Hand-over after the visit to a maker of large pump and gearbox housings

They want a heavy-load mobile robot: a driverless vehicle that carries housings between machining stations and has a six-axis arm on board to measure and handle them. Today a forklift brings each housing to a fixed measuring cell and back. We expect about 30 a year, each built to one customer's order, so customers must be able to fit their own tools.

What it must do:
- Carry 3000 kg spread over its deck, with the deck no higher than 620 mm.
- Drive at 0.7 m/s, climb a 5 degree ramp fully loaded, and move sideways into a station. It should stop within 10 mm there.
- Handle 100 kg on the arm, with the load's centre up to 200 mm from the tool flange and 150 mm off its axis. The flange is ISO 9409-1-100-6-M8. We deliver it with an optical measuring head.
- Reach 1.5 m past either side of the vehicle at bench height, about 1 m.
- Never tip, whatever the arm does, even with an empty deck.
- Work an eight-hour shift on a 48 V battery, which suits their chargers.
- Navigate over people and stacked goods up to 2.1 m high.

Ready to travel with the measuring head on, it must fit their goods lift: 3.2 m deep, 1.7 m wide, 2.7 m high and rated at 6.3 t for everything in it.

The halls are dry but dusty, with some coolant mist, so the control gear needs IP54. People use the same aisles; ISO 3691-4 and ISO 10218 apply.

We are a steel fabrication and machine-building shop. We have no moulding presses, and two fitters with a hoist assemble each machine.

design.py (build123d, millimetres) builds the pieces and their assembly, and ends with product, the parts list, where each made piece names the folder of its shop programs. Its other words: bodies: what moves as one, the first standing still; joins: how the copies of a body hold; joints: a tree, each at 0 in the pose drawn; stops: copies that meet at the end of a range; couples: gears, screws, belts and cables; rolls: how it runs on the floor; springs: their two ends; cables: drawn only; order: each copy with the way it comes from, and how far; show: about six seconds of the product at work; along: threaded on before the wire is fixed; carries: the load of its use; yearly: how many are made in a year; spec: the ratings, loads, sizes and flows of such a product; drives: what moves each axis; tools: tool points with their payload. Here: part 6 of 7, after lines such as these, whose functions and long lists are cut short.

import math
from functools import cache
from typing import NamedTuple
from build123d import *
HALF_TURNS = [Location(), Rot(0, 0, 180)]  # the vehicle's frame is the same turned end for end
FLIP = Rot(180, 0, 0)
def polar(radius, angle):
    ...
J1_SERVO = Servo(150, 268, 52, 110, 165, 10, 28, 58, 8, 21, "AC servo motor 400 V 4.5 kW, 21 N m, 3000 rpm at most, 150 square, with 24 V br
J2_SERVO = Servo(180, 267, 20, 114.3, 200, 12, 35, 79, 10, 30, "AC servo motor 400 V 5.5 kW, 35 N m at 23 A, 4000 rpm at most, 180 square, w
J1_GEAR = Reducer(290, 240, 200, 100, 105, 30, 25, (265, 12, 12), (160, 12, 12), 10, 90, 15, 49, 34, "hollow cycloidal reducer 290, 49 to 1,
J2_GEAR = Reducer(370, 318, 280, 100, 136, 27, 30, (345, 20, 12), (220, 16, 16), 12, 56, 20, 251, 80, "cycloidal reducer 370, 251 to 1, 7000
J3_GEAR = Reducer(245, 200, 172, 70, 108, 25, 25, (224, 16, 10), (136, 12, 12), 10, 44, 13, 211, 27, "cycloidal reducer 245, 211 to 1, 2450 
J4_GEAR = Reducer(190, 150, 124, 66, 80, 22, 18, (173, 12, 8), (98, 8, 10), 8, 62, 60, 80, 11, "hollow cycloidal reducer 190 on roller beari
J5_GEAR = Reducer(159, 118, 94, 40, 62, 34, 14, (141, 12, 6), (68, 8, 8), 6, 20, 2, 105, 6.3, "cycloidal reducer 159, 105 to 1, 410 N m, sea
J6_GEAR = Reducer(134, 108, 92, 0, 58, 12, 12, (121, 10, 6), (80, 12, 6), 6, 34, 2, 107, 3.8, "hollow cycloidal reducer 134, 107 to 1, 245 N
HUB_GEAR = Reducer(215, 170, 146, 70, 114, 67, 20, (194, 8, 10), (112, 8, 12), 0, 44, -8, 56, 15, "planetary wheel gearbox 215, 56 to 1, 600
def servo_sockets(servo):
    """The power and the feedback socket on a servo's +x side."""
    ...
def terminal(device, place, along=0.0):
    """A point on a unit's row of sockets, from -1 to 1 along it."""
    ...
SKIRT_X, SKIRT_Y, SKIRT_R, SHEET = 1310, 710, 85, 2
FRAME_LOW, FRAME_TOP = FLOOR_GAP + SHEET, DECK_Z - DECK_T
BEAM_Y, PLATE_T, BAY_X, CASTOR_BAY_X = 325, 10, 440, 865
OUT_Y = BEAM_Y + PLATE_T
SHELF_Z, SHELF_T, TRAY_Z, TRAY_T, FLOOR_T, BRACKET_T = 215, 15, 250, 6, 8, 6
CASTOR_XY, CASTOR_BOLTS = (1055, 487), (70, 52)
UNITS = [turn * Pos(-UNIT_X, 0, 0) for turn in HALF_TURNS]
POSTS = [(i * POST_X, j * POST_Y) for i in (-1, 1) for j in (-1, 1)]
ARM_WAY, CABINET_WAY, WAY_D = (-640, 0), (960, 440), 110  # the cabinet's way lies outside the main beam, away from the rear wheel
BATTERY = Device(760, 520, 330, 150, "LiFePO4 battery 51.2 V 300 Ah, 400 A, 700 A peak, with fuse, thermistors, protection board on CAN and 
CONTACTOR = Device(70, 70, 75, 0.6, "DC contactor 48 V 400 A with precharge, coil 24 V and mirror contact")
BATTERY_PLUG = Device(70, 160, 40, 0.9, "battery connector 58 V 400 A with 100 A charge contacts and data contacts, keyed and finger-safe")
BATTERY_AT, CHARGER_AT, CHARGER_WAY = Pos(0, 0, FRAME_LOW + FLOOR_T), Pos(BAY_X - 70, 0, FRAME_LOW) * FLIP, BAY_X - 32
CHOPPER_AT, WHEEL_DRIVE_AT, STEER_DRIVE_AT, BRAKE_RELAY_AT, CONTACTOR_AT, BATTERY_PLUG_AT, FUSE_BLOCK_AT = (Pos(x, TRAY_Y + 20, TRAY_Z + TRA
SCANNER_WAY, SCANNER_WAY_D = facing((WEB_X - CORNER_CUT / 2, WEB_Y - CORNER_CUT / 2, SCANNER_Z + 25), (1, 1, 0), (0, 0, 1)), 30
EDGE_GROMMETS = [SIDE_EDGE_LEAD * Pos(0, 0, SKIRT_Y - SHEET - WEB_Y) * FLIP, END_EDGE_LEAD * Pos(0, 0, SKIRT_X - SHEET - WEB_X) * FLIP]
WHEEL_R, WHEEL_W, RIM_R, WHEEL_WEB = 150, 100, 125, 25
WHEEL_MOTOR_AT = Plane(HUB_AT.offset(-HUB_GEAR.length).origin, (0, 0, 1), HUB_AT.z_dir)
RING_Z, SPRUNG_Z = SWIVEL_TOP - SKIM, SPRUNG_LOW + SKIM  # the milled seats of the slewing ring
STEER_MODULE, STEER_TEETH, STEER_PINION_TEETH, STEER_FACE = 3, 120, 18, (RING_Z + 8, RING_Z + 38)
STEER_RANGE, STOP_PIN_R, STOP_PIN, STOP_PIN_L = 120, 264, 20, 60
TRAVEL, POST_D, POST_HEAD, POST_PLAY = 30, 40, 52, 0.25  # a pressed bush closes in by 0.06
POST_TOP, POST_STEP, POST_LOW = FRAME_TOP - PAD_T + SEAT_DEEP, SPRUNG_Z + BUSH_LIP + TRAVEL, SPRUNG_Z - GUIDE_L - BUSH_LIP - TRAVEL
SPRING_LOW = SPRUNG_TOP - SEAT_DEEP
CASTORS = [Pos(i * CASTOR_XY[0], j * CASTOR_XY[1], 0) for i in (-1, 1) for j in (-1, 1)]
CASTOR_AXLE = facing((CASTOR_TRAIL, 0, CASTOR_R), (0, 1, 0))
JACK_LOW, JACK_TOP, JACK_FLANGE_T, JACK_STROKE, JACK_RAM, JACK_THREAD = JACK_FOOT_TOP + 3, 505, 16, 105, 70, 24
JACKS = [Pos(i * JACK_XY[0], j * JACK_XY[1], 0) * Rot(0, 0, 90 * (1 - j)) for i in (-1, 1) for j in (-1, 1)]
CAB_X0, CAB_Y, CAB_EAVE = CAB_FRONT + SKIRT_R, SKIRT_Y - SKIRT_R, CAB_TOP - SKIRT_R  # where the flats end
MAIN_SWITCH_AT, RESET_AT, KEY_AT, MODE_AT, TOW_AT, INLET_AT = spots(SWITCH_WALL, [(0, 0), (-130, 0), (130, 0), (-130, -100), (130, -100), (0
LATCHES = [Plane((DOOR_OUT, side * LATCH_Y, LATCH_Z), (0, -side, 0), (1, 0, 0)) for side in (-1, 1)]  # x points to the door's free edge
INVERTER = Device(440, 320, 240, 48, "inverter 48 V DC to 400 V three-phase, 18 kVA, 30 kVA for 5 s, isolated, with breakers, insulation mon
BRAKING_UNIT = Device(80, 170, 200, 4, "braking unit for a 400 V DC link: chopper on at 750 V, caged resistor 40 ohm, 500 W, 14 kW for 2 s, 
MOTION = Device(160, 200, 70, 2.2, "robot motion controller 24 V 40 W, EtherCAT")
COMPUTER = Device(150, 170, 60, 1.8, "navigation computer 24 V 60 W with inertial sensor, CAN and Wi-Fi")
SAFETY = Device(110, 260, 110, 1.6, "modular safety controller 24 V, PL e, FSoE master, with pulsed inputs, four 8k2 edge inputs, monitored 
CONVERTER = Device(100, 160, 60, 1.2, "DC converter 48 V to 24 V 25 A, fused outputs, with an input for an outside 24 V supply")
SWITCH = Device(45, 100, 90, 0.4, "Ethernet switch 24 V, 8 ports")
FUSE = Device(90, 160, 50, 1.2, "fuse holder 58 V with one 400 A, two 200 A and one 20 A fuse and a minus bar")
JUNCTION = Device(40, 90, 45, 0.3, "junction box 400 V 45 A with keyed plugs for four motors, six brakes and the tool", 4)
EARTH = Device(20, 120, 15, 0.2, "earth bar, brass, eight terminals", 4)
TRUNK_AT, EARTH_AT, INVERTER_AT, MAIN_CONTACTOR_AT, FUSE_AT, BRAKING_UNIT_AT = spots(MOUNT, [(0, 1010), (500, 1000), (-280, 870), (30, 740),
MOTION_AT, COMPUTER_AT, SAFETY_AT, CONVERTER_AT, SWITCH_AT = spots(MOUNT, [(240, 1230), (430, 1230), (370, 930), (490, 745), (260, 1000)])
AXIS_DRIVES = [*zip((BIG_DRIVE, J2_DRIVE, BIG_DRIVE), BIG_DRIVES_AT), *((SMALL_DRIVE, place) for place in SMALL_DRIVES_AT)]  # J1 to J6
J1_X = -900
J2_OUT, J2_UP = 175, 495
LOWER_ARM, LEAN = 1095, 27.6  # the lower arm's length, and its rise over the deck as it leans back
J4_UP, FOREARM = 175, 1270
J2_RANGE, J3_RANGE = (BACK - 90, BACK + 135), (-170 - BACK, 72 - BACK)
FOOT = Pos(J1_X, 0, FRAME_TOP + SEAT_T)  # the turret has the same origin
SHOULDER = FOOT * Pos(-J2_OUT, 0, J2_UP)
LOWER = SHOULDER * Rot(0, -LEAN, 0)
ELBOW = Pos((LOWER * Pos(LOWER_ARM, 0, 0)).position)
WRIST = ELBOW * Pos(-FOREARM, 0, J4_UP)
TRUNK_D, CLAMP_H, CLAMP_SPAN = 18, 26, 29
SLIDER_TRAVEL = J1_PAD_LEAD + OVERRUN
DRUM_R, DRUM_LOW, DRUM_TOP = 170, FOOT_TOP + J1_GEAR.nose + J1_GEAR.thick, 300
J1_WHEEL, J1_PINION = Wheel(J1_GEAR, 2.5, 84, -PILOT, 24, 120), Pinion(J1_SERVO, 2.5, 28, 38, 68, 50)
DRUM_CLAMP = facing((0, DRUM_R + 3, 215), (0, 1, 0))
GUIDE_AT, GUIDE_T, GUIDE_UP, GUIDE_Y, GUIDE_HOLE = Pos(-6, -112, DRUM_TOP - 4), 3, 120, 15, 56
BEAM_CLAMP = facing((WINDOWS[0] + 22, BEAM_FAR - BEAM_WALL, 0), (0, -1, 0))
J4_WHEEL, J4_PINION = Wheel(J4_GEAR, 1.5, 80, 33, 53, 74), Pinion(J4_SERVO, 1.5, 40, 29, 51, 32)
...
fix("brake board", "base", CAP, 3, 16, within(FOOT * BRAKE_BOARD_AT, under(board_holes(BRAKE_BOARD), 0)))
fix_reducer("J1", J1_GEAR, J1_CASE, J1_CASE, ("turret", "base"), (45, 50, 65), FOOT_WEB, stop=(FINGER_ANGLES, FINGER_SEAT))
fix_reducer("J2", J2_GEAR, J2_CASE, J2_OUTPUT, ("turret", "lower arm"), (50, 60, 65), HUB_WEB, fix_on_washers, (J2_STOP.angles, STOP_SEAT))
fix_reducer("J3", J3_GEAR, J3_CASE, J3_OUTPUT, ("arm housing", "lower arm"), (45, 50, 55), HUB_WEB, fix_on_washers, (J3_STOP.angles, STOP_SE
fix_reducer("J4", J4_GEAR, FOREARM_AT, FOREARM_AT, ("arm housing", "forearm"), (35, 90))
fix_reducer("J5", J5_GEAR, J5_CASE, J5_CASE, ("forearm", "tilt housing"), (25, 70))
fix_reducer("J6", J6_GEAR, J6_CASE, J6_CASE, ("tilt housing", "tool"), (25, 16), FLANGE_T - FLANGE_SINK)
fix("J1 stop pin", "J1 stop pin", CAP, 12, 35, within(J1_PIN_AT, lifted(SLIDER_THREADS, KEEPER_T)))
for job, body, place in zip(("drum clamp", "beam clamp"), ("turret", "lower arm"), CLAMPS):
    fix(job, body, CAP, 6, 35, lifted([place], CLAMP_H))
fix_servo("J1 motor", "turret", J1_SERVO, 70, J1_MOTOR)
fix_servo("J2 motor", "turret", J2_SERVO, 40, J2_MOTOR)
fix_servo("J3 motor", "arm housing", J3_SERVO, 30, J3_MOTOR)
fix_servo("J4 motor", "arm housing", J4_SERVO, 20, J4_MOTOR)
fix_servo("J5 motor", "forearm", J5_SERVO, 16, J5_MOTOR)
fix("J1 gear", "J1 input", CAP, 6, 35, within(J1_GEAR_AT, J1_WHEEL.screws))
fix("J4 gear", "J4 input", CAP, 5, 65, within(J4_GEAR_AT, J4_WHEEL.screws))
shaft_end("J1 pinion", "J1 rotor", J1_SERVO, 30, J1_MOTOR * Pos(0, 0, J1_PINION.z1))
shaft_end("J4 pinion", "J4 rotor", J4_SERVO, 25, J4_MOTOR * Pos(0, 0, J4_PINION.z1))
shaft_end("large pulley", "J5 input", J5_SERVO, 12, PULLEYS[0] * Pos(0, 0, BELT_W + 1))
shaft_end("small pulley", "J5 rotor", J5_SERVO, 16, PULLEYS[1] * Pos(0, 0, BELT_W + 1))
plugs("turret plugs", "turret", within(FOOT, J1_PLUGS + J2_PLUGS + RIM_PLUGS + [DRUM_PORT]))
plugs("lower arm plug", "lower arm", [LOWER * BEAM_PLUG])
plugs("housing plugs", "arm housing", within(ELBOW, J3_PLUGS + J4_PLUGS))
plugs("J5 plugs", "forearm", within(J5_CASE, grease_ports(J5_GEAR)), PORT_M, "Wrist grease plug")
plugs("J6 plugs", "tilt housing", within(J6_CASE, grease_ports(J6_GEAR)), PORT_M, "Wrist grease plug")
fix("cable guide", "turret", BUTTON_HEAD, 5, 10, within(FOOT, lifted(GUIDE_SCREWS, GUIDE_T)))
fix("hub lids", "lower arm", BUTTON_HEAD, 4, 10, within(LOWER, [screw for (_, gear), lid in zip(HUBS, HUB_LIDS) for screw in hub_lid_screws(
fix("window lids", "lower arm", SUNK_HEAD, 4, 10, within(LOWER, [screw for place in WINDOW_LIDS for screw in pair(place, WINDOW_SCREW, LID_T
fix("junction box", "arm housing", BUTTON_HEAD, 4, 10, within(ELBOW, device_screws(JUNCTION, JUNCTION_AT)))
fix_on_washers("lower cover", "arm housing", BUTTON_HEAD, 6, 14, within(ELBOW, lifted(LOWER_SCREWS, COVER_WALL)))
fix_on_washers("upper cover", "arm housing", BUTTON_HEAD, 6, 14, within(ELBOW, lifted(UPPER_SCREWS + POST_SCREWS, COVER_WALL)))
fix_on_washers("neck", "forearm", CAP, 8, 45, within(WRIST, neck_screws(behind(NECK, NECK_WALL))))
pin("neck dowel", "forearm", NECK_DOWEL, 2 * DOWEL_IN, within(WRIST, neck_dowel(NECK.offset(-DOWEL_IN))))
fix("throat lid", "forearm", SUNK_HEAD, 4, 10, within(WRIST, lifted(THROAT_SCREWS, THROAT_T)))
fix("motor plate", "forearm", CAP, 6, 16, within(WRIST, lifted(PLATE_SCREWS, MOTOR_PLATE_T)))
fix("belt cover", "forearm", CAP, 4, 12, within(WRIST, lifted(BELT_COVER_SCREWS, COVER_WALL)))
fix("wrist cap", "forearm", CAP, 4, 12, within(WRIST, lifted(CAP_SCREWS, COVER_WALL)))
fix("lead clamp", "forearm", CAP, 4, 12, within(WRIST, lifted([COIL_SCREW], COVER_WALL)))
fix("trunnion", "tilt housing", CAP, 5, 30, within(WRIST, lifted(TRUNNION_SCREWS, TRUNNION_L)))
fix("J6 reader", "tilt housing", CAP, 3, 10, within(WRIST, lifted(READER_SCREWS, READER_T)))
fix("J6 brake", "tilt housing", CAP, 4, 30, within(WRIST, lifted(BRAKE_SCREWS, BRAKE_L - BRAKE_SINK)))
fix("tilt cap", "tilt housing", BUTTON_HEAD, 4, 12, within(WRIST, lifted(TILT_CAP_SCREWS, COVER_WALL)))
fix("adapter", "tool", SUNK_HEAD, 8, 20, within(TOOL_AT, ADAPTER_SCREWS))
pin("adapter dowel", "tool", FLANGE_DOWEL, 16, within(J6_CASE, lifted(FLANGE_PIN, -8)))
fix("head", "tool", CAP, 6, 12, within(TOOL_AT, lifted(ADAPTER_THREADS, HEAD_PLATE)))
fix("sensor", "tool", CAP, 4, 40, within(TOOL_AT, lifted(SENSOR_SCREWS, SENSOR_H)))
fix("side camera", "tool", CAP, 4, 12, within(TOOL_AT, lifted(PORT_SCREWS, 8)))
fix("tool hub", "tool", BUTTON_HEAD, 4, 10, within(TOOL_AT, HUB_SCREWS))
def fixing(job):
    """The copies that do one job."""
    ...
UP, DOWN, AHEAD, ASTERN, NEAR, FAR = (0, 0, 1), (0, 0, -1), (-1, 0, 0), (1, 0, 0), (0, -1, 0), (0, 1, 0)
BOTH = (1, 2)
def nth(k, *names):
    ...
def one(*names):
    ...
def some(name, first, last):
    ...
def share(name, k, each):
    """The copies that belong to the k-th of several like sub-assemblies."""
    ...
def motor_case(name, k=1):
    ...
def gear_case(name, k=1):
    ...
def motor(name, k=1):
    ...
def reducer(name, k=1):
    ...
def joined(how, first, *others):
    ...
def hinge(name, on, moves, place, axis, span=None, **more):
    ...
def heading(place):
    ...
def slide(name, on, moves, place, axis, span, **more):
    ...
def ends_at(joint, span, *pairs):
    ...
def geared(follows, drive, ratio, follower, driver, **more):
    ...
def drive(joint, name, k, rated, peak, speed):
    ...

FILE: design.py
BODIES = {
    "base": one("Deck"),
    "J1 stop pin": one("J1 stop pin", "J1 keeper") + some("J1 buffer", 1, 2),
    "turret": one("Turret", "J1 sleeve", "Cable guide", "Grommet", "J1 finger", "J2 stop", "Trunk clamp") + some("Stop buffer", 1, 2) + gear_case("J1 reducer") + gear_case("J2 reducer") + motor_case("J1 motor") + motor_case("J2 motor"),
    "lower arm": one("Lower arm", "Shoulder lid", "Elbow lid", "J2 reducer output", "J3 reducer output") + some("Window lid", 1, 2) + some("Grommet", 2, 3) + ["Port plug-1", "Trunk clamp-2"],
    "arm housing": one("Arm housing", "Upper cover", "Lower cover", "J4 sleeve", "Junction box", "J3 stop") + some("J3 buffer", 1, 2) + some("User socket", 1, 2) + some("Cover post", 1, 2) + gear_case("J3 reducer") + gear_case("J4 reducer") + motor_case("J3 motor") + motor_case("J4 motor"),
    "forearm": one("Forearm", "J4 lip seal", "J4 reducer output", "Wrist housing", "Throat lid", "Wrist cap", "Lead clamp", "Belt cover", "Motor plate", "Belt", "Trunnion bearing outer") + gear_case("J5 reducer") + motor_case("J5 motor"),
    "tilt housing": one("Tilt housing", "Tilt cap", "Trunnion", "Trunnion bearing inner", "Lead drum", "J5 reducer output", "J5 reducer input seals", "J6 wave spring", "J6 motor stator", "J6 bearing outer", "J6 brake body", "J6 encoder reader", "Slip ring body") + gear_case("J6 reducer"),
    "tool": one("J6 reducer output", "J6 reducer input seals", "Tool flange", "Tool socket", "Tool adapter", "J6 sleeve", "Slip ring rotor", "Head front", "Head back", "Head roof", "Head floor", "Measuring sensor", "Sensor lens", "Side camera", "Side lens", "Tool hub"),
    "J1 input": one("J1 reducer input", "J1 gear"), "J1 rotor": one("J1 motor rotor", "J1 pinion"),
    "J2 rotor": one("J2 reducer input", "J2 motor rotor"), "J3 rotor": one("J3 reducer input", "J3 motor rotor"),
    "J4 input": one("J4 reducer input", "J4 gear"), "J4 rotor": one("J4 motor rotor", "J4 pinion"),
    "J5 input": one("J5 reducer input", "Large pulley"), "J5 rotor": one("J5 motor rotor", "Small pulley"),
    "J6 rotor": one("J6 reducer input", "J6 shaft", "J6 motor rotor", "J6 bearing inner", "J6 brake disc", "J6 encoder ring"),
    "left door": one("Left door", "Operator panel", "Screen", "Latch washer", "Latch stop") + share("Hinge arm", 1, 2) + ["Earth stud-3"],
    "right door": one("Right door") + share("Hinge arm", 2, 2) + ["Latch washer-2", "Latch stop-2", "Earth stud-4"],
    "left latch": one("Latch handle", "Latch cam"), "right latch": nth(2, "Latch handle", "Latch cam"),
}

# The controller keeps the arm off deck, cabinet and mast, and the measuring head off the wrist, which it meets 12 degrees before J5 has tilted fully up.
J1_PIN_RANGE, WHEEL_RANGE, LATCH_RANGE, DOOR_SWING = (-SLIDER_TRAVEL, SLIDER_TRAVEL), (-TRAVEL, TRAVEL), (0, 90), 100
JOINTS = [
    hinge("J1", "base", "turret", FOOT, UP, (-180, 180)),
    hinge("J2", "turret", "lower arm", SHOULDER, NEAR, J2_RANGE),
    hinge("J3", "lower arm", "arm housing", ELBOW, NEAR, J3_RANGE),
    hinge("J4", "arm housing", "forearm", FOREARM_AT, AHEAD, (-360, 360)),
    hinge("J5", "forearm", "tilt housing", WRIST, NEAR, (-210, 30)),
    hinge("J6", "tilt housing", "tool", J6_CASE, DOWN, (-360, 360)),
    hinge("J1 input", "turret", "J1 input", FOOT, UP), hinge("J1 rotor", "turret", "J1 rotor", J1_MOTOR, UP),
    hinge("J2 rotor", "turret", "J2 rotor", J2_MOTOR, NEAR), hinge("J3 rotor", "arm housing", "J3 rotor", J3_MOTOR, NEAR),
    hinge("J4 input", "arm housing", "J4 input", FOREARM_AT, AHEAD), hinge("J4 rotor", "arm housing", "J4 rotor", J4_MOTOR, AHEAD),
    hinge("J5 input", "forearm", "J5 input", WRIST, NEAR), hinge("J5 rotor", "forearm", "J5 rotor", J5_MOTOR, NEAR),
    hinge("J6 rotor", "tilt housing", "J6 rotor", J6_CASE, DOWN),
    hinge("J1 stop pin", "base", "J1 stop pin", J1_PIN_AT, UP, J1_PIN_RANGE),
]
COUPLES = [
    geared("J1 input", "J1", J1_GEAR.ratio, "J1 reducer input-1", "J1 reducer output-1", unit=True),
    geared("J1 rotor", "J1 input", -J1_WHEEL.count / J1_PINION.count, "J1 pinion-1", "J1 gear-1"),
    geared("J2 rotor", "J2", J2_GEAR.ratio, "J2 reducer input-1", "J2 reducer output-1", unit=True),
    geared("J3 rotor", "J3", -J3_GEAR.ratio, "J3 reducer input-1", "J3 reducer output-1", unit=True),
    geared("J4 input", "J4", -J4_GEAR.ratio, "J4 reducer input-1", "J4 reducer output-1", unit=True),
    geared("J4 rotor", "J4 input", -J4_WHEEL.count / J4_PINION.count, "J4 pinion-1", "J4 gear-1"),
    geared("J5 input", "J5", J5_GEAR.ratio, "J5 reducer input-1", "J5 reducer output-1", unit=True),
    {"follows": "J5 rotor", "drive": "J5 input", "between": one("Small pulley", "Large pulley"), "belt": "Belt-1"},
    geared("J6 rotor", "J6", -J6_GEAR.ratio, "J6 reducer input-1", "J6 reducer output-1", unit=True),
]
DRIVES = [drive(f"J{k}", f"J{k} motor", 1, *rating) for k, rating in enumerate(((2450, 6100, 120), (7000, 12000, 95), (2400, 6000, 105), (410, 1000, 170), (390, 1000, 170), (245, 610, 140)), 1)]
JOINS = [
    *([piece, f"Earth stud-{k}", "weld"] for k, piece in enumerate(one("Bulkhead", "Cabinet sill", "Left door", "Right door", "Connector plate"), 1)),
    ["J1 lip seal-1", "Foot-1", "press"], ["J4 lip seal-1", "Forearm-1", "press"],
    *joined("weld", "Arm pad-1", "Bulkhead-2", "End web-2", *some("Foot seat", 1, 3)), *joined("weld", "Rear pad-1", "Bulkhead-1", "End web-1"),
    *joined("weld", "Deck-1", *some("Deck rim", 1, 2)), ["Deck rim-1", "Deck rim-2", "weld"],
    *joined("weld", "Cabinet sill-1", *some("Cabinet post", 1, 4), *one("Cabinet front", "Cabinet near side", "Cabinet far side", "Cabinet rear")),
    *joined("weld", "Cabinet roof-1", *one("Cabinet front", "Cabinet near side", "Cabinet far side", "Cabinet rear"), *some("Ball corner", 1, 2), *some("Mast beam", 1, 2), *some("Roof rail", 1, 2)),
    *joined("weld", "Cabinet rear-1", *one("Cabinet near side", "Cabinet far side", "Door frame"), *some("Ball corner", 1, 2)),
    *joined("weld", "Door strip-1", "Door frame-1", *some("Hinge lug", 1, 4)), *joined("glue", "Door strip-1", *some("Door seal", 1, 2)),
    *joined("weld", "Cabinet near side-1", "Cabinet front-1", "Ball corner-1"), *joined("weld", "Cabinet far side-1", "Cabinet front-1", "Ball corner-2"),
    *joined("weld", "Left door-1", "Latch stop-1", *share("Hinge arm", 1, 2)), *joined("weld", "Right door-1", "Latch stop-2", *share("Hinge arm", 2, 2)),
    *joined("weld", "Mast-1", *some("Mast plate", 1, 2)), ["Roof gland-1", "Mast plate-1", "snap"], ["Mast gland-1", "Mast plate-2", "snap"],
    *joined("weld", "Head front-1", *one("Head back", "Head roof", "Head floor")), *joined("weld", "Head back-1", *one("Head roof", "Head floor")),
    ["J1 sleeve-1", "Turret-1", "press"], ["J4 sleeve-1", "Arm housing-1", "press"], *joined("glue", "J6 sleeve-1", "Tool flange-1", "Slip ring rotor-1"), ["Slip ring body-1", "J6 brake body-1", "glue"],
    *joined("glue", "J1 stop pin-1", *some("J1 buffer", 1, 2)), *joined("glue", "J2 stop-1", *some("Stop buffer", 1, 2)), *joined("glue", "J3 stop-1", *some("J3 buffer", 1, 2)),
    *([block, dowel, "press"] for block, dowel in zip(some("Foot seat", 1, 2), fixing("foot dowels"))), *joined("press", "Plate carrier-2", *fixing("hangers")),
    ["Trunnion bearing outer-1", "Wrist housing-1", "press"], ["Lead drum-1", "Trunnion-1", "glue"],
    ["J6 bearing inner-1", "J6 shaft-1", "press"],
    ["J6 motor stator-1", "Tilt housing-1", "glue"], *joined("glue", "J6 shaft-1", "J6 motor rotor-1", "J6 encoder ring-1"),
    ["Screen-1", "Operator panel-1", "glue"], *joined("press", "Deck-1", *fixing("cabinet dowels")), *joined("press", "Forearm-1", *fixing("neck dowel")), *joined("press", "Tool flange-1", *fixing("adapter dowel")),
    *([f"J{k} reducer output-1", *fixing(f"J{k} dowel"), "press"] for k in range(1, 7)), *([lug, dowel, "press"] for lug, dowel in zip(some("Hinge lug", 1, 4), fixing("hinge pins"))),
    ["Grommet-1", "Cable guide-1", "snap"], ["Grommet-2", "Shoulder lid-1", "snap"], ["Grommet-3", "Elbow lid-1", "snap"], ["Port plug-1", "Lower arm-1", "snap"],
]
STOP_LIST, SPRINGS = ends_at("J1 stop pin", J1_PIN_RANGE, *[one("J1 stop pin", "Foot")] * 2), []
for k in BOTH:
    unit, other = UNITS[k - 1], 3 - k
    BODIES |= {
        f"carrier {k}": nth(k, "Sprung plate", "Slewing ring outer") + share("Guide tube", k, 4) + share("Guide bush", k, 8) + share("Limit switch", k, 2),
        f"swivel {k}": nth(k, "Swivel plate", "Wheel leg", "Slewing ring inner") + share("Leg gusset", k, 2) + gear_case("Wheel gearbox", k) + motor_case("Wheel motor", k) + motor_case("Steering motor", k),
        f"wheel {k}": nth(k, "Wheel hub", "Tyre", "Wheel gearbox output"),
        f"wheel rotor {k}": nth(k, "Wheel motor rotor", "Wheel gearbox input"),
        f"steering rotor {k}": nth(k, "Steering motor rotor", "Steering pinion"),
    }
    JOINTS += [
        slide(f"suspension {k}", "base", f"carrier {k}", unit * Pos(0, 0, SPRUNG_Z), UP, WHEEL_RANGE),
        hinge(f"steering {k}", f"carrier {k}", f"swivel {k}", unit * Pos(0, 0, RING_Z), UP, (-STEER_RANGE, STEER_RANGE)),
        hinge(f"wheel {k}", f"swivel {k}", f"wheel {k}", unit * Pos(0, 0, WHEEL_R), FAR),
        hinge(f"wheel rotor {k}", f"swivel {k}", f"wheel rotor {k}", unit * WHEEL_MOTOR_AT.location, FAR),
        hinge(f"steering rotor {k}", f"swivel {k}", f"steering rotor {k}", STEERS[k - 1], UP),
    ]
    COUPLES += [
        geared(f"wheel rotor {k}", f"wheel {k}", HUB_GEAR.ratio, *nth(k, "Wheel gearbox input", "Wheel gearbox output"), unit=True),
        geared(f"steering rotor {k}", f"steering {k}", STEER_TEETH / STEER_PINION_TEETH, *nth(k, "Steering pinion", "Slewing ring outer")),
    ]
    DRIVES += [drive(f"wheel {k}", "Wheel motor", k, 500, 1200, 320), drive(f"steering {k}", "Steering motor", k, 400, 900, 60)]
    STOP_LIST += ends_at(f"suspension {k}", WHEEL_RANGE, [f"Guide bush-{8 * k}", f"Stop washer-{4 * k}"], [f"Guide bush-{8 * k - 4}", f"Guide post-{4 * k}"])
    SPRINGS += [{"copy": copy, "from": [f"carrier {k}", (unit * Pos(*xy, SPRING_LOW)).position], "to": ["base", (unit * Pos(*xy, POST_TOP)).position]} for copy, xy in zip(share("Wheel spring", k, 4), POSTS)]
    JOINS += [
        *joined("weld", f"Main beam-{k}", f"Floor rail-{k}", *some("Bulkhead", 1, 2), *one("Arm pad", "Rear pad"), *some("End web", 1, 2), *share("Outrigger", k, 4), f"Drive tray-{other}", *nth(2 * k - 1, "Castor shelf"), *nth(2 * other, "Castor shelf")),
        *joined("weld", f"Side web-{k}", *some("End web", 1, 2), *share("Outrigger", other, 4), *nth(k, "Deck rail", "Drive tray"), *nth(2 * k, "Castor shelf"), *nth(2 * other - 1, "Castor shelf"), *share("Skirt tab", k, 6)[:4], *share("Skirt tab", k + 2, 6)[:4]),
        *joined("weld", f"End web-{k}", *share("Castor shelf", k, 2), f"Scanner bracket-{k}", *share("Skirt tab", k, 6)[4:], *share("Skirt tab", k + 2, 6)[4:]),
        *joined("weld", f"Deck rail-{k}", *share("Outrigger", other, 4)),
        *joined("weld", f"Upper side skirt-{k}", f"Side fixing ledge-{k}", f"Side ledge-{k + 2}"), *joined("weld", f"Upper end skirt-{k}", f"End fixing ledge-{k}", f"End fixing ledge-{k + 4}"),
        *joined("weld", f"Lower side skirt-{k}", f"Middle ledge-{k}", *share("Outer ledge", k, 2), f"Side ledge-{k}"), *joined("weld", f"Lower end skirt-{k}", f"End fixing ledge-{k + 2}", f"Slot ledge-{k}"),
        *joined("weld", f"Roof rail-{k}", *share("Cabinet post", k, 2), *some("Mast beam", 1, 2)), *joined("weld", f"Plate carrier-{k}", "Cabinet post-1", "Cabinet post-3"),
        *joined("weld", f"Swivel plate-{k}", f"Wheel leg-{k}", *share("Leg gusset", k, 2)), *joined("weld", f"Wheel leg-{k}", *share("Leg gusset", k, 2)),
        *joined("press", f"Swivel plate-{k}", *fixing(f"striker {k}"), *fixing(f"inner ring dowels {k}")),
        *joined("press", f"Sprung plate-{k}", *fixing(f"steering stops {k}")),
        *([tube, bush, "press"] for tube, bush in zip(2 * share("Guide tube", k, 4), share("Guide bush", k, 8))),
        [*nth(k, "Tyre", "Wheel hub"), "glue"],
        [*nth(k, "Scanner grommet", "End web"), "snap"], [f"Deck grommet-{k}", "Deck-1", "snap"], [*nth(k, "Edge guard", "Bulkhead"), "glue"],
        *([grommet, web, "snap"] for grommet, web in zip(share("Edge grommet", k, 2), nth(k, "Side web", "End web"))),
    ]
for k, place in enumerate(CASTORS, 1):
    BODIES |= {f"castor {k}": nth(k, "Castor fork"), f"castor wheel {k}": nth(k, "Castor wheels")}
    JOINTS += [hinge(f"castor {k}", "base", f"castor {k}", place * Pos(0, 0, SHELF_Z), UP), hinge(f"castor wheel {k}", f"castor {k}", f"castor wheel {k}", place * CASTOR_AXLE.location, FAR)]
for k, (place, web, bay) in enumerate(zip(JACKS, (2, 1, 1, 2), (3, 5, 7, 1)), 1):
    BODIES[f"jack {k}"] = nth(k, "Jack ram", "Jack foot", "Jack sole")
    JOINTS += [slide(f"jack {k}", "base", f"jack {k}", place * Pos(0, 0, JACK_LOW), DOWN, (0, JACK_STROKE))]
    DRIVES += [{"joint": f"jack {k}", "by": nth(k, "Jack case", "Jack ram"), "rated": 20000, "peak": 30000, "speed": 50, "brake": True}]
    JOINS += joined("weld", f"Jack shelf-{k}", f"Side web-{web}", *some("Outrigger", bay, bay + 1)) + joined("weld", f"Lift pad-{k}", f"Side web-{web}", f"Outrigger-{bay}") + [[*nth(k, "Jack foot", "Jack sole"), "weld"]]
for k, name in enumerate(("left", "right"), 1):
    JOINTS += [
        hinge(f"{name} door", "base", f"{name} door", HINGES[2 * k - 1], (0, 0, 2 * k - 3), (0, DOOR_SWING), after={f"{name} latch": 90}, holds_by="hand", lifts_off=True),
        hinge(f"{name} latch", f"{name} door", f"{name} latch", LATCHES[k - 1].location, ASTERN, LATCH_RANGE, holds_by=nth(k, "Latch washer", "Latch handle")),
    ]
    STOP_LIST += ends_at(f"{name} latch", LATCH_RANGE, *[nth(k, "Latch cam", "Latch stop")] * 2) + ends_at(f"{name} door", [DOOR_SWING], [f"Hinge arm-{2 * k}", "Door strip-1"])
for job, (_, body, _) in FIXINGS.items():
    BODIES[body] += fixing(job)

# ---------------------------------------------------------------- order of assembly


def put(copies, way=None, travel=0):
    return {"put": [copies] if isinstance(copies, str) else copies} | ({"from": way, "travel": travel} if way else {})


def moved(copies, *path):
    return {"put": [copies] if isinstance(copies, str) else copies, "path": list(path)}


def fit(*jobs, back=False):
    """Screws and other small parts go in along their own axes, each screw after its washer."""
    steps = []
    for job in [name for job in jobs for name in (f"{job} washers", job) if name in FIXINGS]:
        name, _, places = FIXINGS[job]
        ways = {}
        for copy, place in zip(fixing(job), places):
            ways.setdefault(tuple(round(c, 3) + 0.0 for c in heading(place) * (1 - 2 * back)), []).append(copy)
        steps += [put(copies, way, SMALL_PARTS[name][2][-1] + 2) for way, copies in ways.items()]
    return steps


def fit_by(job, way_out):
    """Screws in a closed room: way_out gives the rest of each one's way from where it stands."""
    name, _, places = FIXINGS[job]
    return [moved(copy, heading(place) * (SMALL_PARTS[name][2][-1] + 2), *way_out(place.position)) for copy, place in zip(fixing(job), places)]


def clear_of_cover(point):
    return [(80, 0, 0), (0, -900, 0)] if point.X > ELBOW.position.X else [(0, -900, 0)]


def off_the_wall(point):
    """From the cabinet's far side or front, and down through its sill."""
    return [(0, -200, 0) if point.Y > CAB_Y else (300, 0, 0), (0, 0, FRAME_TOP - 50 - point.Z)]


def fit_cover(job):
    """The washers go down the wells first, the way their screws follow."""
    screws = fit_by(job, clear_of_cover)
    return [step | {"put": [washer]} for step, washer in zip(screws, fixing(f"{job} washers"))] + screws


def built(name, way, travel, *steps):
    """A sub-assembly, and its way in."""
    flat = [step for entry in steps for step in (entry if isinstance(entry, list) else [entry])]
    return [{"group": name, "steps": flat}, moved(f"@{name}", *way) if travel is None else put(f"@{name}", way, travel)]


def turned_way(k, way):
    """A direction for the second of two pieces that stand end for end."""
    return way if k == 1 else (-way[0], -way[1], way[2])


def stop_button(k):
    out = heading(STOPS[k - 1])
    return [put(f"Stop guard-{k}", out, 10), put(f"Stop button-{k}", out, 60), put(f"Stop contacts-{k}", -out, 16) if k < 3 else moved(f"Stop contacts-{k}", out * -200, (0, 0, -400))]


def dome(name, k, nut):
    return [put(nth(k, f"{name} base", f"{name} dome"), UP, 30), put(f"Lamp nut-{nut}", DOWN, 24)]


def end_stop(name, buffer):
    return built(name, FAR, 30, put(f"{name}-1"), put(some(buffer, 1, 2), FAR, 30)) + fit(name)


def pinioned(name, k, pinion, job, place, travel):
    """A motor that goes in with its pinion on."""
    shaft = heading(place)
    return built(f"{name} {k}", -shaft, travel, put(motor(name, k)), put(f"{pinion}-{k}", shaft, 80), fit(f"{job} washer", job))


def doweled(joint, way, travel):
    """A reducer that goes in with its dowel pressed in."""
    return built(f"{joint} reducer", way, travel, put(reducer(f"{joint} reducer")), fit(f"{joint} dowel"))


def guide(k, n):
    tube, bushes = share("Guide tube", k, 4)[n], share("Guide bush", k, 8)
    return built(tube, DOWN, 40, put(tube), put(bushes[n], UP, 40), put(bushes[n + 4], DOWN, 40))


def drive_unit(k):
    near, far = turned_way(k, NEAR), turned_way(k, FAR)
    return built(
        f"drive unit {k}", DOWN, 520,
        put(f"Swivel plate-{k}"), put(f"Wheel leg-{k}", DOWN, 20), put(share("Leg gusset", k, 2), DOWN, 20), fit(f"striker {k}", f"inner ring dowels {k}"),
        put(reducer("Wheel gearbox", k), near, 40), fit(f"wheel {k} case"), put(motor("Wheel motor", k), far, 70), fit(f"wheel motor {k}"),
        built(f"wheel {k}", near, 90, put(f"Wheel hub-{k}"), put(f"Tyre-{k}", near, 110)), fit(f"wheel {k} output"),
        put(nth(k, "Slewing ring inner", "Slewing ring outer"), UP, 50), fit(f"inner ring {k}"),
        pinioned("Steering motor", k, "Steering pinion", f"steering pinion {k}", STEERS[k - 1], 80), fit(f"steering motor {k}"),
        built(f"sprung plate {k}", UP, 60, put(f"Sprung plate-{k}"), fit(f"steering stops {k}", back=True), put(share("Limit switch", k, 2), UP, 32)),
        fit(f"outer ring {k}"), *(guide(k, n) for n in range(4)), fit(f"guide tubes {k}"), put(share("Wheel spring", k, 4), UP, 10),
    )


def skirts(k):
    near, astern = turned_way(k, NEAR), turned_way(k, ASTERN)
    side = built(f"upper side skirt {k}", [(0, 0, -25), Vector(near) * 130], None, put(f"Upper side skirt-{k}"), put(f"Side fixing ledge-{k}", DOWN, 10), put(f"Side ledge-{k + 2}", UP, 40), stop_button(k))
    end = built(f"upper end skirt {k}", astern, 140, put(f"Upper end skirt-{k}"), put(f"End fixing ledge-{k}", DOWN, 10), put(f"End fixing ledge-{k + 4}", UP, 40))
    lower = built(f"lower side skirt {k}", near, 80, put(f"Lower side skirt-{k}"), put([f"Middle ledge-{k}", *share("Outer ledge", k, 2)], DOWN, 10), put(f"Side ledge-{k}", UP, 10), put(f"Side bumper-{k}", near, 10), fit(f"side bumper {k}"))
    lower += built(f"lower end skirt {k}", astern, 140, put(f"Lower end skirt-{k}"), put(f"End fixing ledge-{k + 2}", DOWN, 10), put(f"Slot ledge-{k}", UP, 10), put(f"End bumper-{k}", astern, 100), fit(f"end bumper {k}"))
    return end, side, lower


def hung_door(k, name):
    inward = (0, 50 * (3 - 2 * k), 0)
    panel = [put(one("Operator panel", "Screen"), ASTERN, 60), *fit("panel")] * (k == 1)
    group, way_in = built(f"{name} door", [(0, 0, 10), inward, (120, 0, 0)], None, put(f"{name.capitalize()} door-1"), put([*share("Hinge arm", k, 2), f"Earth stud-{k + 2}", f"Latch stop-{k}"], AHEAD, 10), panel)
    return [group, way_in | {"turn": {"at": HINGES[2 * k - 1].position, "axis": (0, 0, 2 * k - 3), "angle": 60}}]

FRAME_ORDER = [
    put("Main beam-1"), put(["Floor rail-1", *some("Bulkhead", 1, 2)], NEAR, 20), put("Earth stud-1", AHEAD, 10), put("Main beam-2", NEAR, 20), put("Floor rail-2", DOWN, 40), put(one("Arm pad", "Rear pad"), UP, 40), put(some("Outrigger", 1, 8), UP, 500),
    *(put([f"Drive tray-{tray}", *(copy for k in bays for copy in nth(k, "Castor shelf", "Jack shelf", "Lift pad"))], way, 320) for tray, bays, way in ((2, (1, 4), FAR), (1, (2, 3), NEAR))),
    put(some("Deck rail", 1, 2) + some("Foot seat", 1, 3), UP, 30),
    put("Side web-1", NEAR, 20), put("Side web-2", FAR, 20), put("End web-1", ASTERN, 180), put("End web-2", AHEAD, 180),
    put(some("Scanner bracket", 1, 2), DOWN, 70), put(some("Skirt tab", 1, 12), DOWN, 20), put(some("Skirt tab", 13, 24), UP, 320),
]
VEHICLE_ORDER = [
    *(put(nth(k, "Castor plate", "Castor fork", "Castor wheels"), DOWN, 170) for k in range(1, 5)),
    *fit_by("castors", lambda point: [(0, math.copysign(38, point.Y - math.copysign(CASTOR_XY[1], point.Y)), 0), (0, 0, -250)]),
    *(put(nth(k, "Jack case", "Jack ram"), DOWN, 460) for k in range(1, 5)), *fit("jacks", "foot dowels"),
    *(moved(f"Edge guard-{k}", (0, 0, 20), turned_way(k, (-200, 0, 0)), (0, 0, 200)) for k in BOTH),
    put(some("Guide post", 1, 8), DOWN, 460), *fit("posts"), *drive_unit(1), *drive_unit(2), put(some("Stop washer", 1, 8), DOWN, 10), *fit("post ends"),
    *(put(f"Scanner grommet-{k}", turned_way(k, tuple(SCANNER_WAY.z_dir)), 12) for k in BOTH), put(some("Safety scanner", 1, 2), UP, 20), *fit("scanners"),
    *(put(copy, heading(place), 12) for copy, place in zip(some("Edge grommet", 1, 4), within(HALF_TURNS, EDGE_GROMMETS))),
    *skirts(1)[0], *skirts(2)[0],
    *built("deck", UP, 60, put("Deck-1"), put("Deck rim-1", UP, 50), put("Deck rim-2", UP, 50), dome("Lamp", 1, 1), dome("Lamp", 2, 2), fit("cabinet dowels"), put(some("Deck grommet", 1, 2), UP, 20)), *fit("deck"),
    # What follows goes in, and is changed, with the deck in place.
    *built("battery", DOWN, 420, put("Battery floor-1"), put("Battery-1", UP, 20), put("Charging plate-1", DOWN, 10), fit("charging plate", "battery")), *fit("battery floor"),
    *(moved(nth(k, "Wheel drive", "Steering drive", "Contactor", "Fuse block", "Brake chopper", "Brake relay") + one("Battery plug") * (k == 2), (0, 0, 25), Vector(turned_way(k, NEAR)) * 500) for k in BOTH),
    *fit_by("drive trays", lambda point: [(0, 0, 110), (0, math.copysign(500, point.Y), 0)]),
]
SKIRT_ORDER = [*skirts(1)[1], *skirts(2)[1], *fit("upper skirts"), *skirts(1)[2], *skirts(2)[2], *fit("lower skirts")]
THROUGH_SILL = [(-140, 0, 0), (0, 0, -620)]
CABINET_ORDER = built(
    "cabinet", UP, 30,
    put("Cabinet sill-1"), put([*some("Cabinet post", 1, 4), "Earth stud-2"], UP, 20), put(some("Roof rail", 1, 2), UP, 20), put(some("Mast beam", 1, 2), UP, 50), put(some("Plate carrier", 1, 2), AHEAD, 50), fit("hangers"),
    put("Cabinet front-1", AHEAD, 100), built("cabinet rear", ASTERN, 100, put("Cabinet rear-1"), put("Door frame-1", AHEAD, 20), put("Door strip-1", AHEAD, 20), put(some("Hinge lug", 1, 4), AHEAD, 20), fit("hinge pins")), put("Cabinet near side-1", NEAR, 100), put("Cabinet far side-1", FAR, 100), put("Cabinet roof-1", UP, 100), put(some("Ball corner", 1, 2), UP, 100),
    *(stop_button(k) for k in range(3, 7)), dome("Antenna", 1, 3), dome("Antenna", 2, 4),
    *(put(nth(k, "Fan", "Fan grille", "Fan mat"), FAR, 70) for k in BOTH), *(put(nth(k, "Outlet grille", "Outlet mat"), AHEAD, 30) for k in BOTH), put("Charge socket-1", FAR, 60), *(fit_by(job, off_the_wall) for job in ("filters", "charge socket")),
    moved(["Main switch-1", *some("Button contacts", 1, 4)], (0, -200, 0), (0, 0, -700)), fit("main switch"), put(one("Main switch handle", "Reset button", "Key switch", "Mode switch", "Tow switch"), FAR, 20),
    built("mast", UP, 20, put("Mast-1"), put("Mast plate-1", DOWN, 20), put("Mast plate-2", UP, 20), put("Roof gland-1", DOWN, 20), put("Mast gland-1", UP, 20)), fit_by("mast", lambda point: [(0, 0, -1050)]),
    built(
        "mounting plate", [(20, 0, 0), (0, 0, -920)], None,
        put("Mounting plate-1"), put(one("Earth bar", "Inverter", "Braking unit", "Fuse", "Motion controller", "Navigation computer", "Safety controller", "DC converter", "Ethernet switch", "J2 axis drive") + some("Main axis drive", 1, 2) + some("Wrist axis drive", 1, 3) + ["Junction box-2", "Contactor-3"], ASTERN, 20),
        fit("M4 units", "M5 units", "M6 units"),
    ),
    fit_by("mounting plate", lambda point: [(600, 0, 0)]), put(some("Door seal", 1, 2), ASTERN, 10), hung_door(1, "left"), hung_door(2, "right"),
    put(some("Latch washer", 1, 2), ASTERN, 10), put(some("Latch handle", 1, 2), ASTERN, 20), moved(some("Latch cam", 1, 2), *THROUGH_SILL), *(fit_by(job, lambda point: THROUGH_SILL) for job in ("left cam", "right cam")),
) + [
    *fit("cabinet"), *fit("lidar spacers"), *built("lidar", UP, 20, put("Lidar shelf-1"), put(one("Lidar body", "Lidar head"), UP, 20), fit("lidar")), *fit("lidar shelf"),
    put("Mast hood-1", UP, 200), put(one("Mast camera", "Camera window"), ASTERN, 20), *fit("hood", "camera"),
    # The rear jacks' feet would stand in the way of the driver for the cabinet's screws.
    *(step for k in range(1, 5) for step in built(f"jack foot {k}", DOWN, 50, put(f"Jack foot-{k}"), put(f"Jack sole-{k}", DOWN, 10)) + fit(f"jack foot {k}")),
]
# Each reducer gets its dowel on the bench, with a ring anvil under the rear of its output's carrier.
ARM_ORDER = [
    *built(
        "arm base", UP, 30,
        put("Turret-1"), fit("turret plugs"), put("J1 sleeve-1", DOWN, 130),
        built("J1 reducer", DOWN, 200, put(reducer("J1 reducer")), fit("J1 dowel"), put("J1 gear-1", UP, 20), fit("J1 gear")), fit("J1 case"), put("J1 finger-1", DOWN, 30), fit("J1 stop"),
        built("foot", DOWN, 60, put("Foot-1"), put(one("J1 lip seal", "J1 stop pin"), UP, 40), put(some("J1 buffer", 1, 2), UP, 40), put("J1 keeper-1", DOWN, 10), fit("J1 stop pin")), fit("J1 output"),
    ),
    *fit_by("foot", lambda point: [(-600, 0, 0) if point.X < J1_X else (0, math.copysign(900, point.Y), 0)]),
    *built("connector plate", ASTERN, 40, put("Connector plate-1"), put("Earth stud-5", AHEAD, 10), put(some("Service socket", 1, 2) + one("Service lid", "Button guard"), ASTERN, 30), fit("service sockets", "lid and guard"), fit("brake board spacers", back=True), put("Brake board-1", AHEAD, 20), fit("brake board")),
    *fit("connector plate"), *built("cable guide", UP, 20, put("Cable guide-1"), put("Grommet-1", NEAR, 10)), *fit("cable guide"), put("Trunk clamp-1", FAR, 20), *fit("drum clamp"),
    *pinioned("J1 motor", 1, "J1 pinion", "J1 pinion", J1_MOTOR, 90), *fit("J1 motor"),
    *doweled("J2", FAR, 110), *fit("J2 case"), *end_stop("J2 stop", "Stop buffer"), put(motor("J2 motor"), NEAR, 90), *fit("J2 motor"),
    *built("lower arm", FAR, 40, put("Lower arm-1"), moved("Trunk clamp-2", (0, -10, 0), Plane(LOWER).x_dir * -BEAM_CLAMP.origin.X, (0, 80, 0)), fit("beam clamp")), *fit("J2 output", "lower arm plug"), put("Port plug-1", NEAR, 20),
    *built("arm housing", NEAR, 40, put("Arm housing-1"), fit("housing plugs"), put("J4 sleeve-1", ASTERN, 250), put(some("User socket", 1, 2), AHEAD, 20), doweled("J3", FAR, 80), fit("J3 case"), end_stop("J3 stop", "J3 buffer")),
    *fit("J3 output"), put(one("Shoulder lid", "Elbow lid"), FAR, 10), put(some("Grommet", 2, 3), FAR, 10), put(some("Window lid", 1, 2), NEAR, 10), *fit("hub lids", "window lids"),
    put(motor("J3 motor"), NEAR, 200), *fit("J3 motor"),
    *built("forearm", AHEAD, 170, put(reducer("J4 reducer")), fit("J4 dowel"), built("forearm tube", AHEAD, 20, put("Forearm-1"), put("J4 lip seal-1", ASTERN, 20)), fit("J4 output"), put("J4 gear-1", ASTERN, 20), fit("J4 gear")), *fit("J4 case"),
    *pinioned("J4 motor", 1, "J4 pinion", "J4 pinion", J4_MOTOR, 70), *fit_by("J4 motor", lambda point: [(180, 0, 0), (0, 0, 700)]), put(["Junction box-1", *some("Cover post", 1, 2)], ASTERN, 20), *fit("junction box"),
    put("Lower cover-1", NEAR, 290), *fit_cover("lower cover"), put("Upper cover-1", ASTERN, 280), *fit_cover("upper cover"),
]
WRIST_ORDER = [
    *fit("neck dowel", back=True), put("Wrist housing-1", AHEAD, 20), *fit("neck"), put(one("Trunnion bearing outer", "Trunnion bearing inner"), FAR, 170), put("Throat lid-1", AHEAD, 200), *fit("throat lid"),
    *built(
        "tilt housing", AHEAD, 160,
        put("Tilt housing-1"), put("J6 encoder reader-1", DOWN, 80), fit("J6 reader"), put("J6 motor stator-1", DOWN, 60),
        built("J6 rotor", DOWN, 120, put("J6 shaft-1"), put("J6 motor rotor-1", UP, 90), put("J6 encoder ring-1", UP, 60)),
        doweled("J6", DOWN, 30), fit("J6 case", "J6 plugs"), built("flange", DOWN, 160, put("Tool flange-1"), put("J6 sleeve-1", UP, 20), put("Tool socket-1", DOWN, 20), fit("adapter dowel")), fit("J6 output"),
        put(one("J6 bearing outer", "J6 bearing inner"), UP, 30), put("J6 wave spring-1", UP, 20),
        put(one("J6 brake body", "J6 brake disc"), UP, 30), fit("J6 brake"), put(one("Slip ring body", "Slip ring rotor"), UP, 30), put("Tilt cap-1", UP, 50), fit("tilt cap"),
    ),
    *built("J5 reducer", FAR, 60, put(reducer("J5 reducer")), fit("J5 dowel", "J5 plugs")), *fit("J5 case", "J5 output"), put("Trunnion-1", NEAR, 50), *fit("trunnion"),
    *built("J5 motor", FAR, 160, put(motor("J5 motor")), put("Motor plate-1", FAR, 50), fit("J5 motor")), *fit("motor plate"),
    put(one("Large pulley", "Small pulley"), FAR, 50), *fit("large pulley washer", "large pulley", "small pulley washer", "small pulley"),
    {"put": ["Belt-1"], "in_place": "wound"},  # the endless belt goes on with the small pulley, and the motor plate is then drawn tight
    put(one("Lead drum", "Lead clamp"), NEAR, 30), *fit("lead clamp"), put("Belt cover-1", FAR, 60), put("Wrist cap-1", NEAR, 30), *fit("belt cover", "wrist cap"),
    *built(
        "head", DOWN, 40,
        put("Head front-1"), put("Head back-1", FAR, 20), put("Head roof-1", UP, 20), put("Head floor-1", DOWN, 20),
        moved("Tool hub-1", (0, 130, 0), (0, 0, -140)), fit("tool hub"), put(one("Side camera", "Side lens"), NEAR, 50), fit("side camera"), put("Tool adapter-1", UP, 20), fit("head"),
    ),
    *fit_by("adapter", lambda point: [(0, 0, -180)]), put(one("Measuring sensor", "Sensor lens"), DOWN, 60), *fit("sensor"),
]

# ---------------------------------------------------------------- cables

BEND = 3.4  # radius, in cable diameters
POWER, MOTOR_LEAD, FEEDBACK, SIGNAL, DRESSED = "#b3261e rubber", "#d9731a rubber", "#2c8a46 rubber", "#6b6e73 rubber", "#3c3c40 rubber"
TRUNK_Z, SIDE_RUN, TRAY_RUN, CABINET_RUN, LOOP_Y = 452, 400, 405, 1100, 380
EARTH_WIRE = "#8fb22a rubber"
BATTERY_TOP = terminal(BATTERY, BATTERY_AT).position.Z
CABLES, LANES, PLUGGED = [], [], {}


def on(body, place, *points):
    return [(body, (place * Pos(*point)).position) for point in points]


def fixed(*points):
    return on("base", Location(), *points)


def cable(d, finish, *runs):
    """A cable along straight runs between corners, which it rounds. A run that depends on the cable's size is a function of it."""
    points = [point for run in runs for point in (run(d) if callable(run) else run)]
    legs = [b - a for (_, a), (_, b) in zip(points, points[1:])]
    cuts = [0] + [BEND * d * math.tan(math.radians(a.get_angle(b)) / 2) for a, b in zip(legs, legs[1:])] + [0]
    through = []
    for k, leg in enumerate(legs):
        way, room = leg.normalized(), leg.length / max(cuts[k] + cuts[k + 1], leg.length)
        through.append([points[k][0], points[k][1] + way * cuts[k] * room, way])
        if leg.length - cuts[k] - cuts[k + 1] > 2:
            through.append([points[k + 1][0], points[k + 1][1] - way * cuts[k + 1], way])
    if (through[-1][1] - points[-1][1]).length > 1:
        through.append([*points[-1], legs[-1].normalized()])
    CABLES.append({"d": d, "finish": finish, "through": through})


def into(run):
    return (lambda d: run(d)[::-1]) if callable(run) else run[::-1]


def lead(body, place, rise):
    """From a socket straight out."""
    return on(body, place, (0, 0, 0), (0, 0, rise))


def rear_lead(place, depth, rise):
    """From the back of a unit that is let into a wall."""
    return lead("base", place * Pos(0, 0, -depth) * FLIP, rise)


def angled(body, servo, place, which, d, run):
    """From an angled plug on a servo, along its side toward the flange."""
    return on(body, place * servo_sockets(servo)[which], (0, 0, d / 2), (0, run, d / 2))


def plugged(device, place, rise):
    """From the next free socket of a unit."""

    def run(d):
        key = tuple(place.position)
        PLUGGED[key] = PLUGGED.get(key, 0) + d
        socket = terminal(device, place, (PLUGGED[key] - d / 2) / (device.long / 2 - 14) % 2 - 1)
        return lead("base", socket, rise(socket.position))

    return run


def in_cabinet(device, place):
    return plugged(device, place, lambda socket: CABINET_RUN - socket.X)


def on_tray(k, device, place):
    return plugged(device, HALF_TURNS[k - 1] * place, lambda socket: TRAY_RUN - socket.Z)


def down_the_way(d):
    """The free lane nearest the middle, from the cabinet through the deck."""
    spiral = (polar(math.sqrt(k), 137.5 * k) for k in range(WAY_D**2 // 4))
    LANES.append((next(spot for spot in spiral if all(math.dist(spot, other) >= (d + size) / 2 for other, size in LANES)), d))
    x, y = LANES[-1][0]
    return fixed((CABINET_RUN, CABINET_WAY[1] + y, 660), (CABINET_WAY[0] + x, CABINET_WAY[1] + y, 620)) + in_lane(CABINET_WAY[0] + x)


def in_lane(x, side=1):
    """A point of the cable last laid, in the far or near side bay. The main beams part these bays from the wheels and their leads."""
    up, out = LANES[-1][0]
    return fixed((x, side * (CABINET_WAY[1] + out), SIDE_RUN - up))


def to_middle(d):
    """Forward along the far side bay, and through the main beam's window into the battery bay."""
    way = down_the_way(d)
    up, out = LANES[-1][0]
    x = BAY_X / 2 - 2.5 * out
    return way + in_lane(x) + fixed((x, BEAM_Y - 60, TRUNK_Z - 15 - up / 3))


def along_side(side, x):
    """To x in the far or near side bay."""

    def run(d):
        if side > 0:
            return down_the_way(d) + in_lane(x)
        way = to_middle(d)
        turn, y, z = way[-1][1]
        return way + fixed((turn, -y, z)) + in_lane(turn, -1) + in_lane(x, -1)

    return run


def under_deck(k, *points):
    return on("base", HALF_TURNS[k - 1], *points)


def beside_tray(k, x):
    """To x in the side bay of the k-th tray, in that tray's own frame."""
    return along_side(2 * k - 3, x * (3 - 2 * k))


def to_tray(k, x):
    if k == 2:
        return along_side(1, BAY_X - 30)
    return lambda d: to_middle(d) + fixed((x, -150, TRUNK_Z), (x, -OUT_Y - 10, TRUNK_Z - 22))


def to_foot(x, y):
    """From the battery bay."""
    return fixed((60, 3 * y, TRUNK_Z), (-BAY_X, 3 * y, TRUNK_Z), (ARM_WAY[0] + x, y, TRUNK_Z))


def up_the_turret(x, y):
    """Through the foot, the J1 sleeve and the cable guide, 0.8 m in which J1 twists it; x and y: the lane."""
    eye = GUIDE_AT.position.Z + GUIDE_UP + y + 2
    return to_foot(x, y) + on("base", FOOT, (ARM_WAY[0] - J1_X + x, y, 30), (x, y, 30)) + on("turret", FOOT, (x, y, DRUM_TOP + 14), (x + 24, y - 10, eye), (x - 36, -175, eye))


def to_junction(side):
    """A trunk is clamped on the drum and in the lower arm, and lies loose in the lids' grommets: J2 and J3 each have a free loop of 1.2 m."""
    lane, z, y = side * (TRUNK_D + 1) / 2, DRUM_CLAMP.origin.Z + side * CLAMP_SPAN / 2, DRUM_CLAMP.origin.Y + CLAMP_H / 2
    drum = on("turret", FOOT, (lane + 30, -215, z + 45), (150, -160, z), (245, -85, z), (245, 85, z), (130, y, z), (-70, y, z), (-J2_OUT - lane, LOOP_Y, z + 40))
    clamp_x, clamp_y, span = BEAM_CLAMP.origin.X, BEAM_CLAMP.origin.Y - CLAMP_H / 2, side * CLAMP_SPAN / 2
    beam_run = on("lower arm", LOWER, (0, 192, lane), (250, 192, lane), (clamp_x - 80, clamp_y, span), (clamp_x + 80, clamp_y, span), (LOWER_ARM - 250, 192, lane), (LOWER_ARM, 192, lane))
    x, z = TRUNK_IN[side < 0]
    loop = on("arm housing", LOWER, (LOWER_ARM, LOOP_Y + lane, lane)) + on("arm housing", ELBOW, (x, LOOP_Y + lane, z), (x, JUNCTION_AT.position.Y + JUNCTION.wide / 2, z))
    return up_the_turret(lane, -12) + drum + on("turret", LOWER, (0, LOOP_Y, lane)) + beam_run + loop


def at_junction(along, rise):
    return lead("arm housing", ELBOW * terminal(JUNCTION, JUNCTION_AT, along), rise)


def to_wrist(y, z, along):
    """Through the J4 sleeve and the forearm, which gives it the length to twist."""
    return at_junction(along, 50) + on("arm housing", ELBOW, (-5, y, J4_UP + z), (J4_AT.origin.X, y, J4_UP + z)) + on("forearm", WRIST, (NECK_X + 20, y, z))


def coil(d, high):
    """A lead's spiral round the drum, clockwise as the cap sees it, and its curl through the drum's gap toward the axis."""
    curl = 3.2 * d
    lean = math.degrees(math.asin(curl / (COIL_IN - curl)))
    last = COIL_ENTRY + lean - 720
    loose = [(COIL_OUT + (COIL_MID - COIL_OUT) * k / 30, COIL_START + (last + 90 - COIL_START) * k / 30) for k in range(30)]
    tight = [(COIL_MID + (COIL_IN - COIL_MID) * math.sin(math.radians(step)), last + 90 - step) for step in range(0, 91, 18)]
    centre = Vector(*polar(COIL_IN - curl, last), high)
    inward = [centre + Vector(*polar(curl, last - (90 + lean) * k / 6)) for k in range(1, 6)]
    return [(*polar(*spot), high) for spot in loose], [(*polar(*spot), high) for spot in tight] + [tuple(point) for point in inward]


def to_tilt(which, y, z, along):
    """Behind the J5 motor, under the cap, round the coil and in through the trunnion."""
    d, high, lane = COIL_LEADS[which]
    cheek, (loose, tight) = WRIST * NEAR_CHEEK.location, coil(d, high)
    port = on("forearm", WRIST, (208, y, z - 5), (207, -70, z), (143, -69, z)) + on("forearm", WRIST * COIL_CLAMP, (42 - high / 2, 0, high))
    bore = [(*polar(lane, COIL_ENTRY), depth) for depth in (high, -COIL_LINER[1])]
    return to_wrist(y, z - 5, along) + port + on("forearm", cheek, *loose) + on("tilt housing", cheek, *tight, *bore)


# Supply rails
#   48 V, 400 A, 700 A for 5 s: battery, charged at 100 A through the floor plate or, by hand, the socket on the cabinet; each is dead until its pilot contact is made. The arm and the wheels never run together.
#     2 x 120 mm2 run through the battery plug and the lockable main switch to the fuse holder in the cabinet, which feeds
#       the inverter (400 A fuse, contactor, 2 x 120 mm2) and the 24 V converter (20 A);
#       each side of the vehicle (200 A fuse, contactor, 2 x 70 mm2), whose fuse block feeds a wheel drive (125 A, 2 x 35 mm2), a steering drive and two jacks (30 A each, 2 x 4 mm2).
#     A chopper on each wheel drive's terminals takes what a full battery or an open contactor will not: 1.5 kW each down the ramp, 2 kJ at a stop.
#   400 V three-phase, 26 A, 43 A for 5 s: inverter; two main axis drives (J1 and J3, 17 A, 42 peak), the J2 drive (24 A, 48 peak, set to 40) and three wrist axis drives (J4 to J6, 3.5 A, 11 peak). The motion controller holds the sum to that.
#     The six DC links are joined (2 x 4 mm2) and end at the braking unit: 14 kW against the 7.5 kW and 4.5 kJ of lowering 100 kg, and 12.4 kW as J2 stops.
#   24 V, 25 A: converter; controllers, drives' logic, brakes, sensors, lamps, fans, panel. One service socket takes 24 V from outside when the battery is flat.
#   Earth: the inverter's bar is bonded to frame, cabinet, both doors and the arm's foot; each motor's cable has an earth core.
# Motors: each has a power cable from its drive, and a feedback cable to its encoder input; the arm's encoders are safety-rated. J1 to J5 have two brake cores in their power cables, the others a brake lead.
#   Wheels: three single cores of 35 mm2. Steering: 4 x 4 mm2. J1, J2: 4 x 4 mm2. J3: 4 x 2.5 mm2. J4, J5: 4 x 1 mm2. J6: 4 x 0.5 mm2 in ETFE.
#   J3 to J6 and the tool share two trunk cables between the junction boxes in cabinet and elbow. The tool's lead passes J6 on a slip ring.
#   The six brake lines branch in the cabinet's junction box to the brake board in the foot, where a button frees one axis for as long as it is pressed.
#   The key switch stays on, so one person can do that: it locks the drives off, and the safety controller then feeds the board through two contacts.
#   The brakes of wheel and steering run through a relay on each tray. The tow switch locks the drives off and feeds these relays from the converter, past drives and contactors.
# Stop circuit: each of the six stop buttons (two pulsed channels), four safety edges (8k2) and two scanners has inputs of its own at the safety controller.
#   So have the pendant's stop and three-position enabling switch (two channels each; the socket's cover bridges the stop), the mode switch, both keys and the end switches of the four jacks.
#   The controller first has every drive brake under power, then takes its torque away and closes its brake, and opens the three contactors, whose mirror contacts it reads.
#   It stays so until the reset button is pressed. Steering drives and jacks have their safe torque off and CAN from the wheel drive of their side.
# Safe motion, over FSoE between safety controller and arm drives: in manual mode the arm moves only while it is enabled, at 250 mm/s at most; it unfolds only with all jacks out,
#   and jacks and wheels run only with it folded; each axis is stopped short of its range's end; J2 is held to 7500 N m, against tipping.
# Inputs: four steering limit switches at the steering drives; lidar, mast camera and measuring head at the Ethernet switch; panel, battery data and two antennas at the computer;
#   the choppers' thermal switches at the wheel drives, and the braking unit's at the safety controller.
# Outputs: two lamps at the safety controller; two fans at the converter.
# The way through the deck is packed with sealing foam round the harness.
# The harness is tied to the frame every 250 and before each plug; ties and plugs are not drawn
AT_FUSE, AT_INVERTER, AT_CONTACTOR, AT_CONVERTER, AT_EARTH, AT_TRUNK = (in_cabinet(*unit) for unit in ((FUSE, FUSE_AT), (INVERTER, INVERTER_AT), (CONTACTOR, MAIN_CONTACTOR_AT), (CONVERTER, CONVERTER_AT), (EARTH, EARTH_AT), (JUNCTION, TRUNK_AT)))
AT_MOTION, AT_COMPUTER, AT_SAFETY, AT_SWITCH, AT_BRAKING = (in_cabinet(*unit) for unit in ((MOTION, MOTION_AT), (COMPUTER, COMPUTER_AT), (SAFETY, SAFETY_AT), (SWITCH, SWITCH_AT), (BRAKING_UNIT, BRAKING_UNIT_AT)))
AT_DRIVES = [in_cabinet(*unit) for unit in AXIS_DRIVES]
AT_PLUG = on_tray(2, BATTERY_PLUG, BATTERY_PLUG_AT)

for side in SIDES:
    cable(22, POWER, under_deck(2, (0, 20 * side - 60, BATTERY_TOP), (0, 20 * side - 60, 500), (170 + 15 * side, -250, 440)), into(AT_PLUG))
for side in SIDES:
    cable(22, POWER, rear_lead(MAIN_SWITCH_AT * Pos(30 * side, 40), SHEET + 100, 110), along_side(1, 0), into(AT_PLUG))
    cable(22, POWER, rear_lead(MAIN_SWITCH_AT * Pos(30 * side, -40), SHEET + 100, 110), into(AT_FUSE))
    cable(11, POWER, fixed((CHARGER_WAY, 7 * side, FRAME_LOW), (CHARGER_WAY, 7 * side, 515), (0, 10 * side, 515), (0, 10 * side, BATTERY_TOP)))
for start, end in ((AT_FUSE, AT_CONTACTOR), (AT_CONTACTOR, AT_INVERTER), (AT_FUSE, AT_INVERTER)):
    cable(22, POWER, start, into(end))
for side in SIDES:
    cable(TRUNK_D, DRESSED, AT_TRUNK, to_middle, to_junction(side))
for d, finish, x in ((11, POWER, -25), (11, POWER, 25), (4, SIGNAL, 0)):
    cable(d, finish, rear_lead(INLET_AT * Pos(x, 0), 55, 210), along_side(1, 0), into(AT_PLUG))
    cable(d, finish, under_deck(2, (0, x / 2 - 170, BATTERY_TOP), (0, x / 2 - 170, 470), (100 + x / 2, -260, 440)), into(AT_PLUG))
for which, d in enumerate((14, 7)):
    j1 = lead("turret", J1_MOTOR * servo_sockets(J1_SERVO)[which], 80) + on("turret", FOOT, (50, -195, 515 - 14 * which))
    cable(d, DRESSED, AT_DRIVES[0], to_middle, up_the_turret(*((13, 6), (0, 1))[which]), into(j1))
    cable(d, DRESSED, AT_DRIVES[1], to_middle, up_the_turret(*((0, 12), (-12, 3))[which]), into(lead("turret", J2_MOTOR * servo_sockets(J2_SERVO)[which], 50)))

WHEEL_LEADS = [(12, MOTOR_LEAD, -30, 1, (6, 4)), (12, MOTOR_LEAD, -18, 1, (0, -7)), (12, MOTOR_LEAD, -6, 1, (-6, 4)), (6, SIGNAL, 3, 0, (5, 0)), (7, FEEDBACK, 10, 0, (-4, 0))]  # size, colour, lane, socket, pin
STEER_LEADS = [(12, MOTOR_LEAD, 20, 0, (0, 0)), (7, FEEDBACK, 30, 1, (-3, 0)), (4, SIGNAL, 36, 1, (4, 0))]


def to_swivel(k, x, start):
    """The leads hang in a free arch from the bulkhead into the ring. It is longest with the wheel straight, so steering only slackens it."""
    unit = UNITS[k - 1]
    arch = under_deck(k, (start - x, -OUT_Y - 10, TRUNK_Z - 22), (start - x, x - 125, TRUNK_Z)) + on("base", unit, (x, x - 125, TRUNK_Z + 20))
    return arch + on(f"swivel {k}", unit, (x, 62, TRUNK_Z + 35), (x, 62, 286), (x, 165, 286))
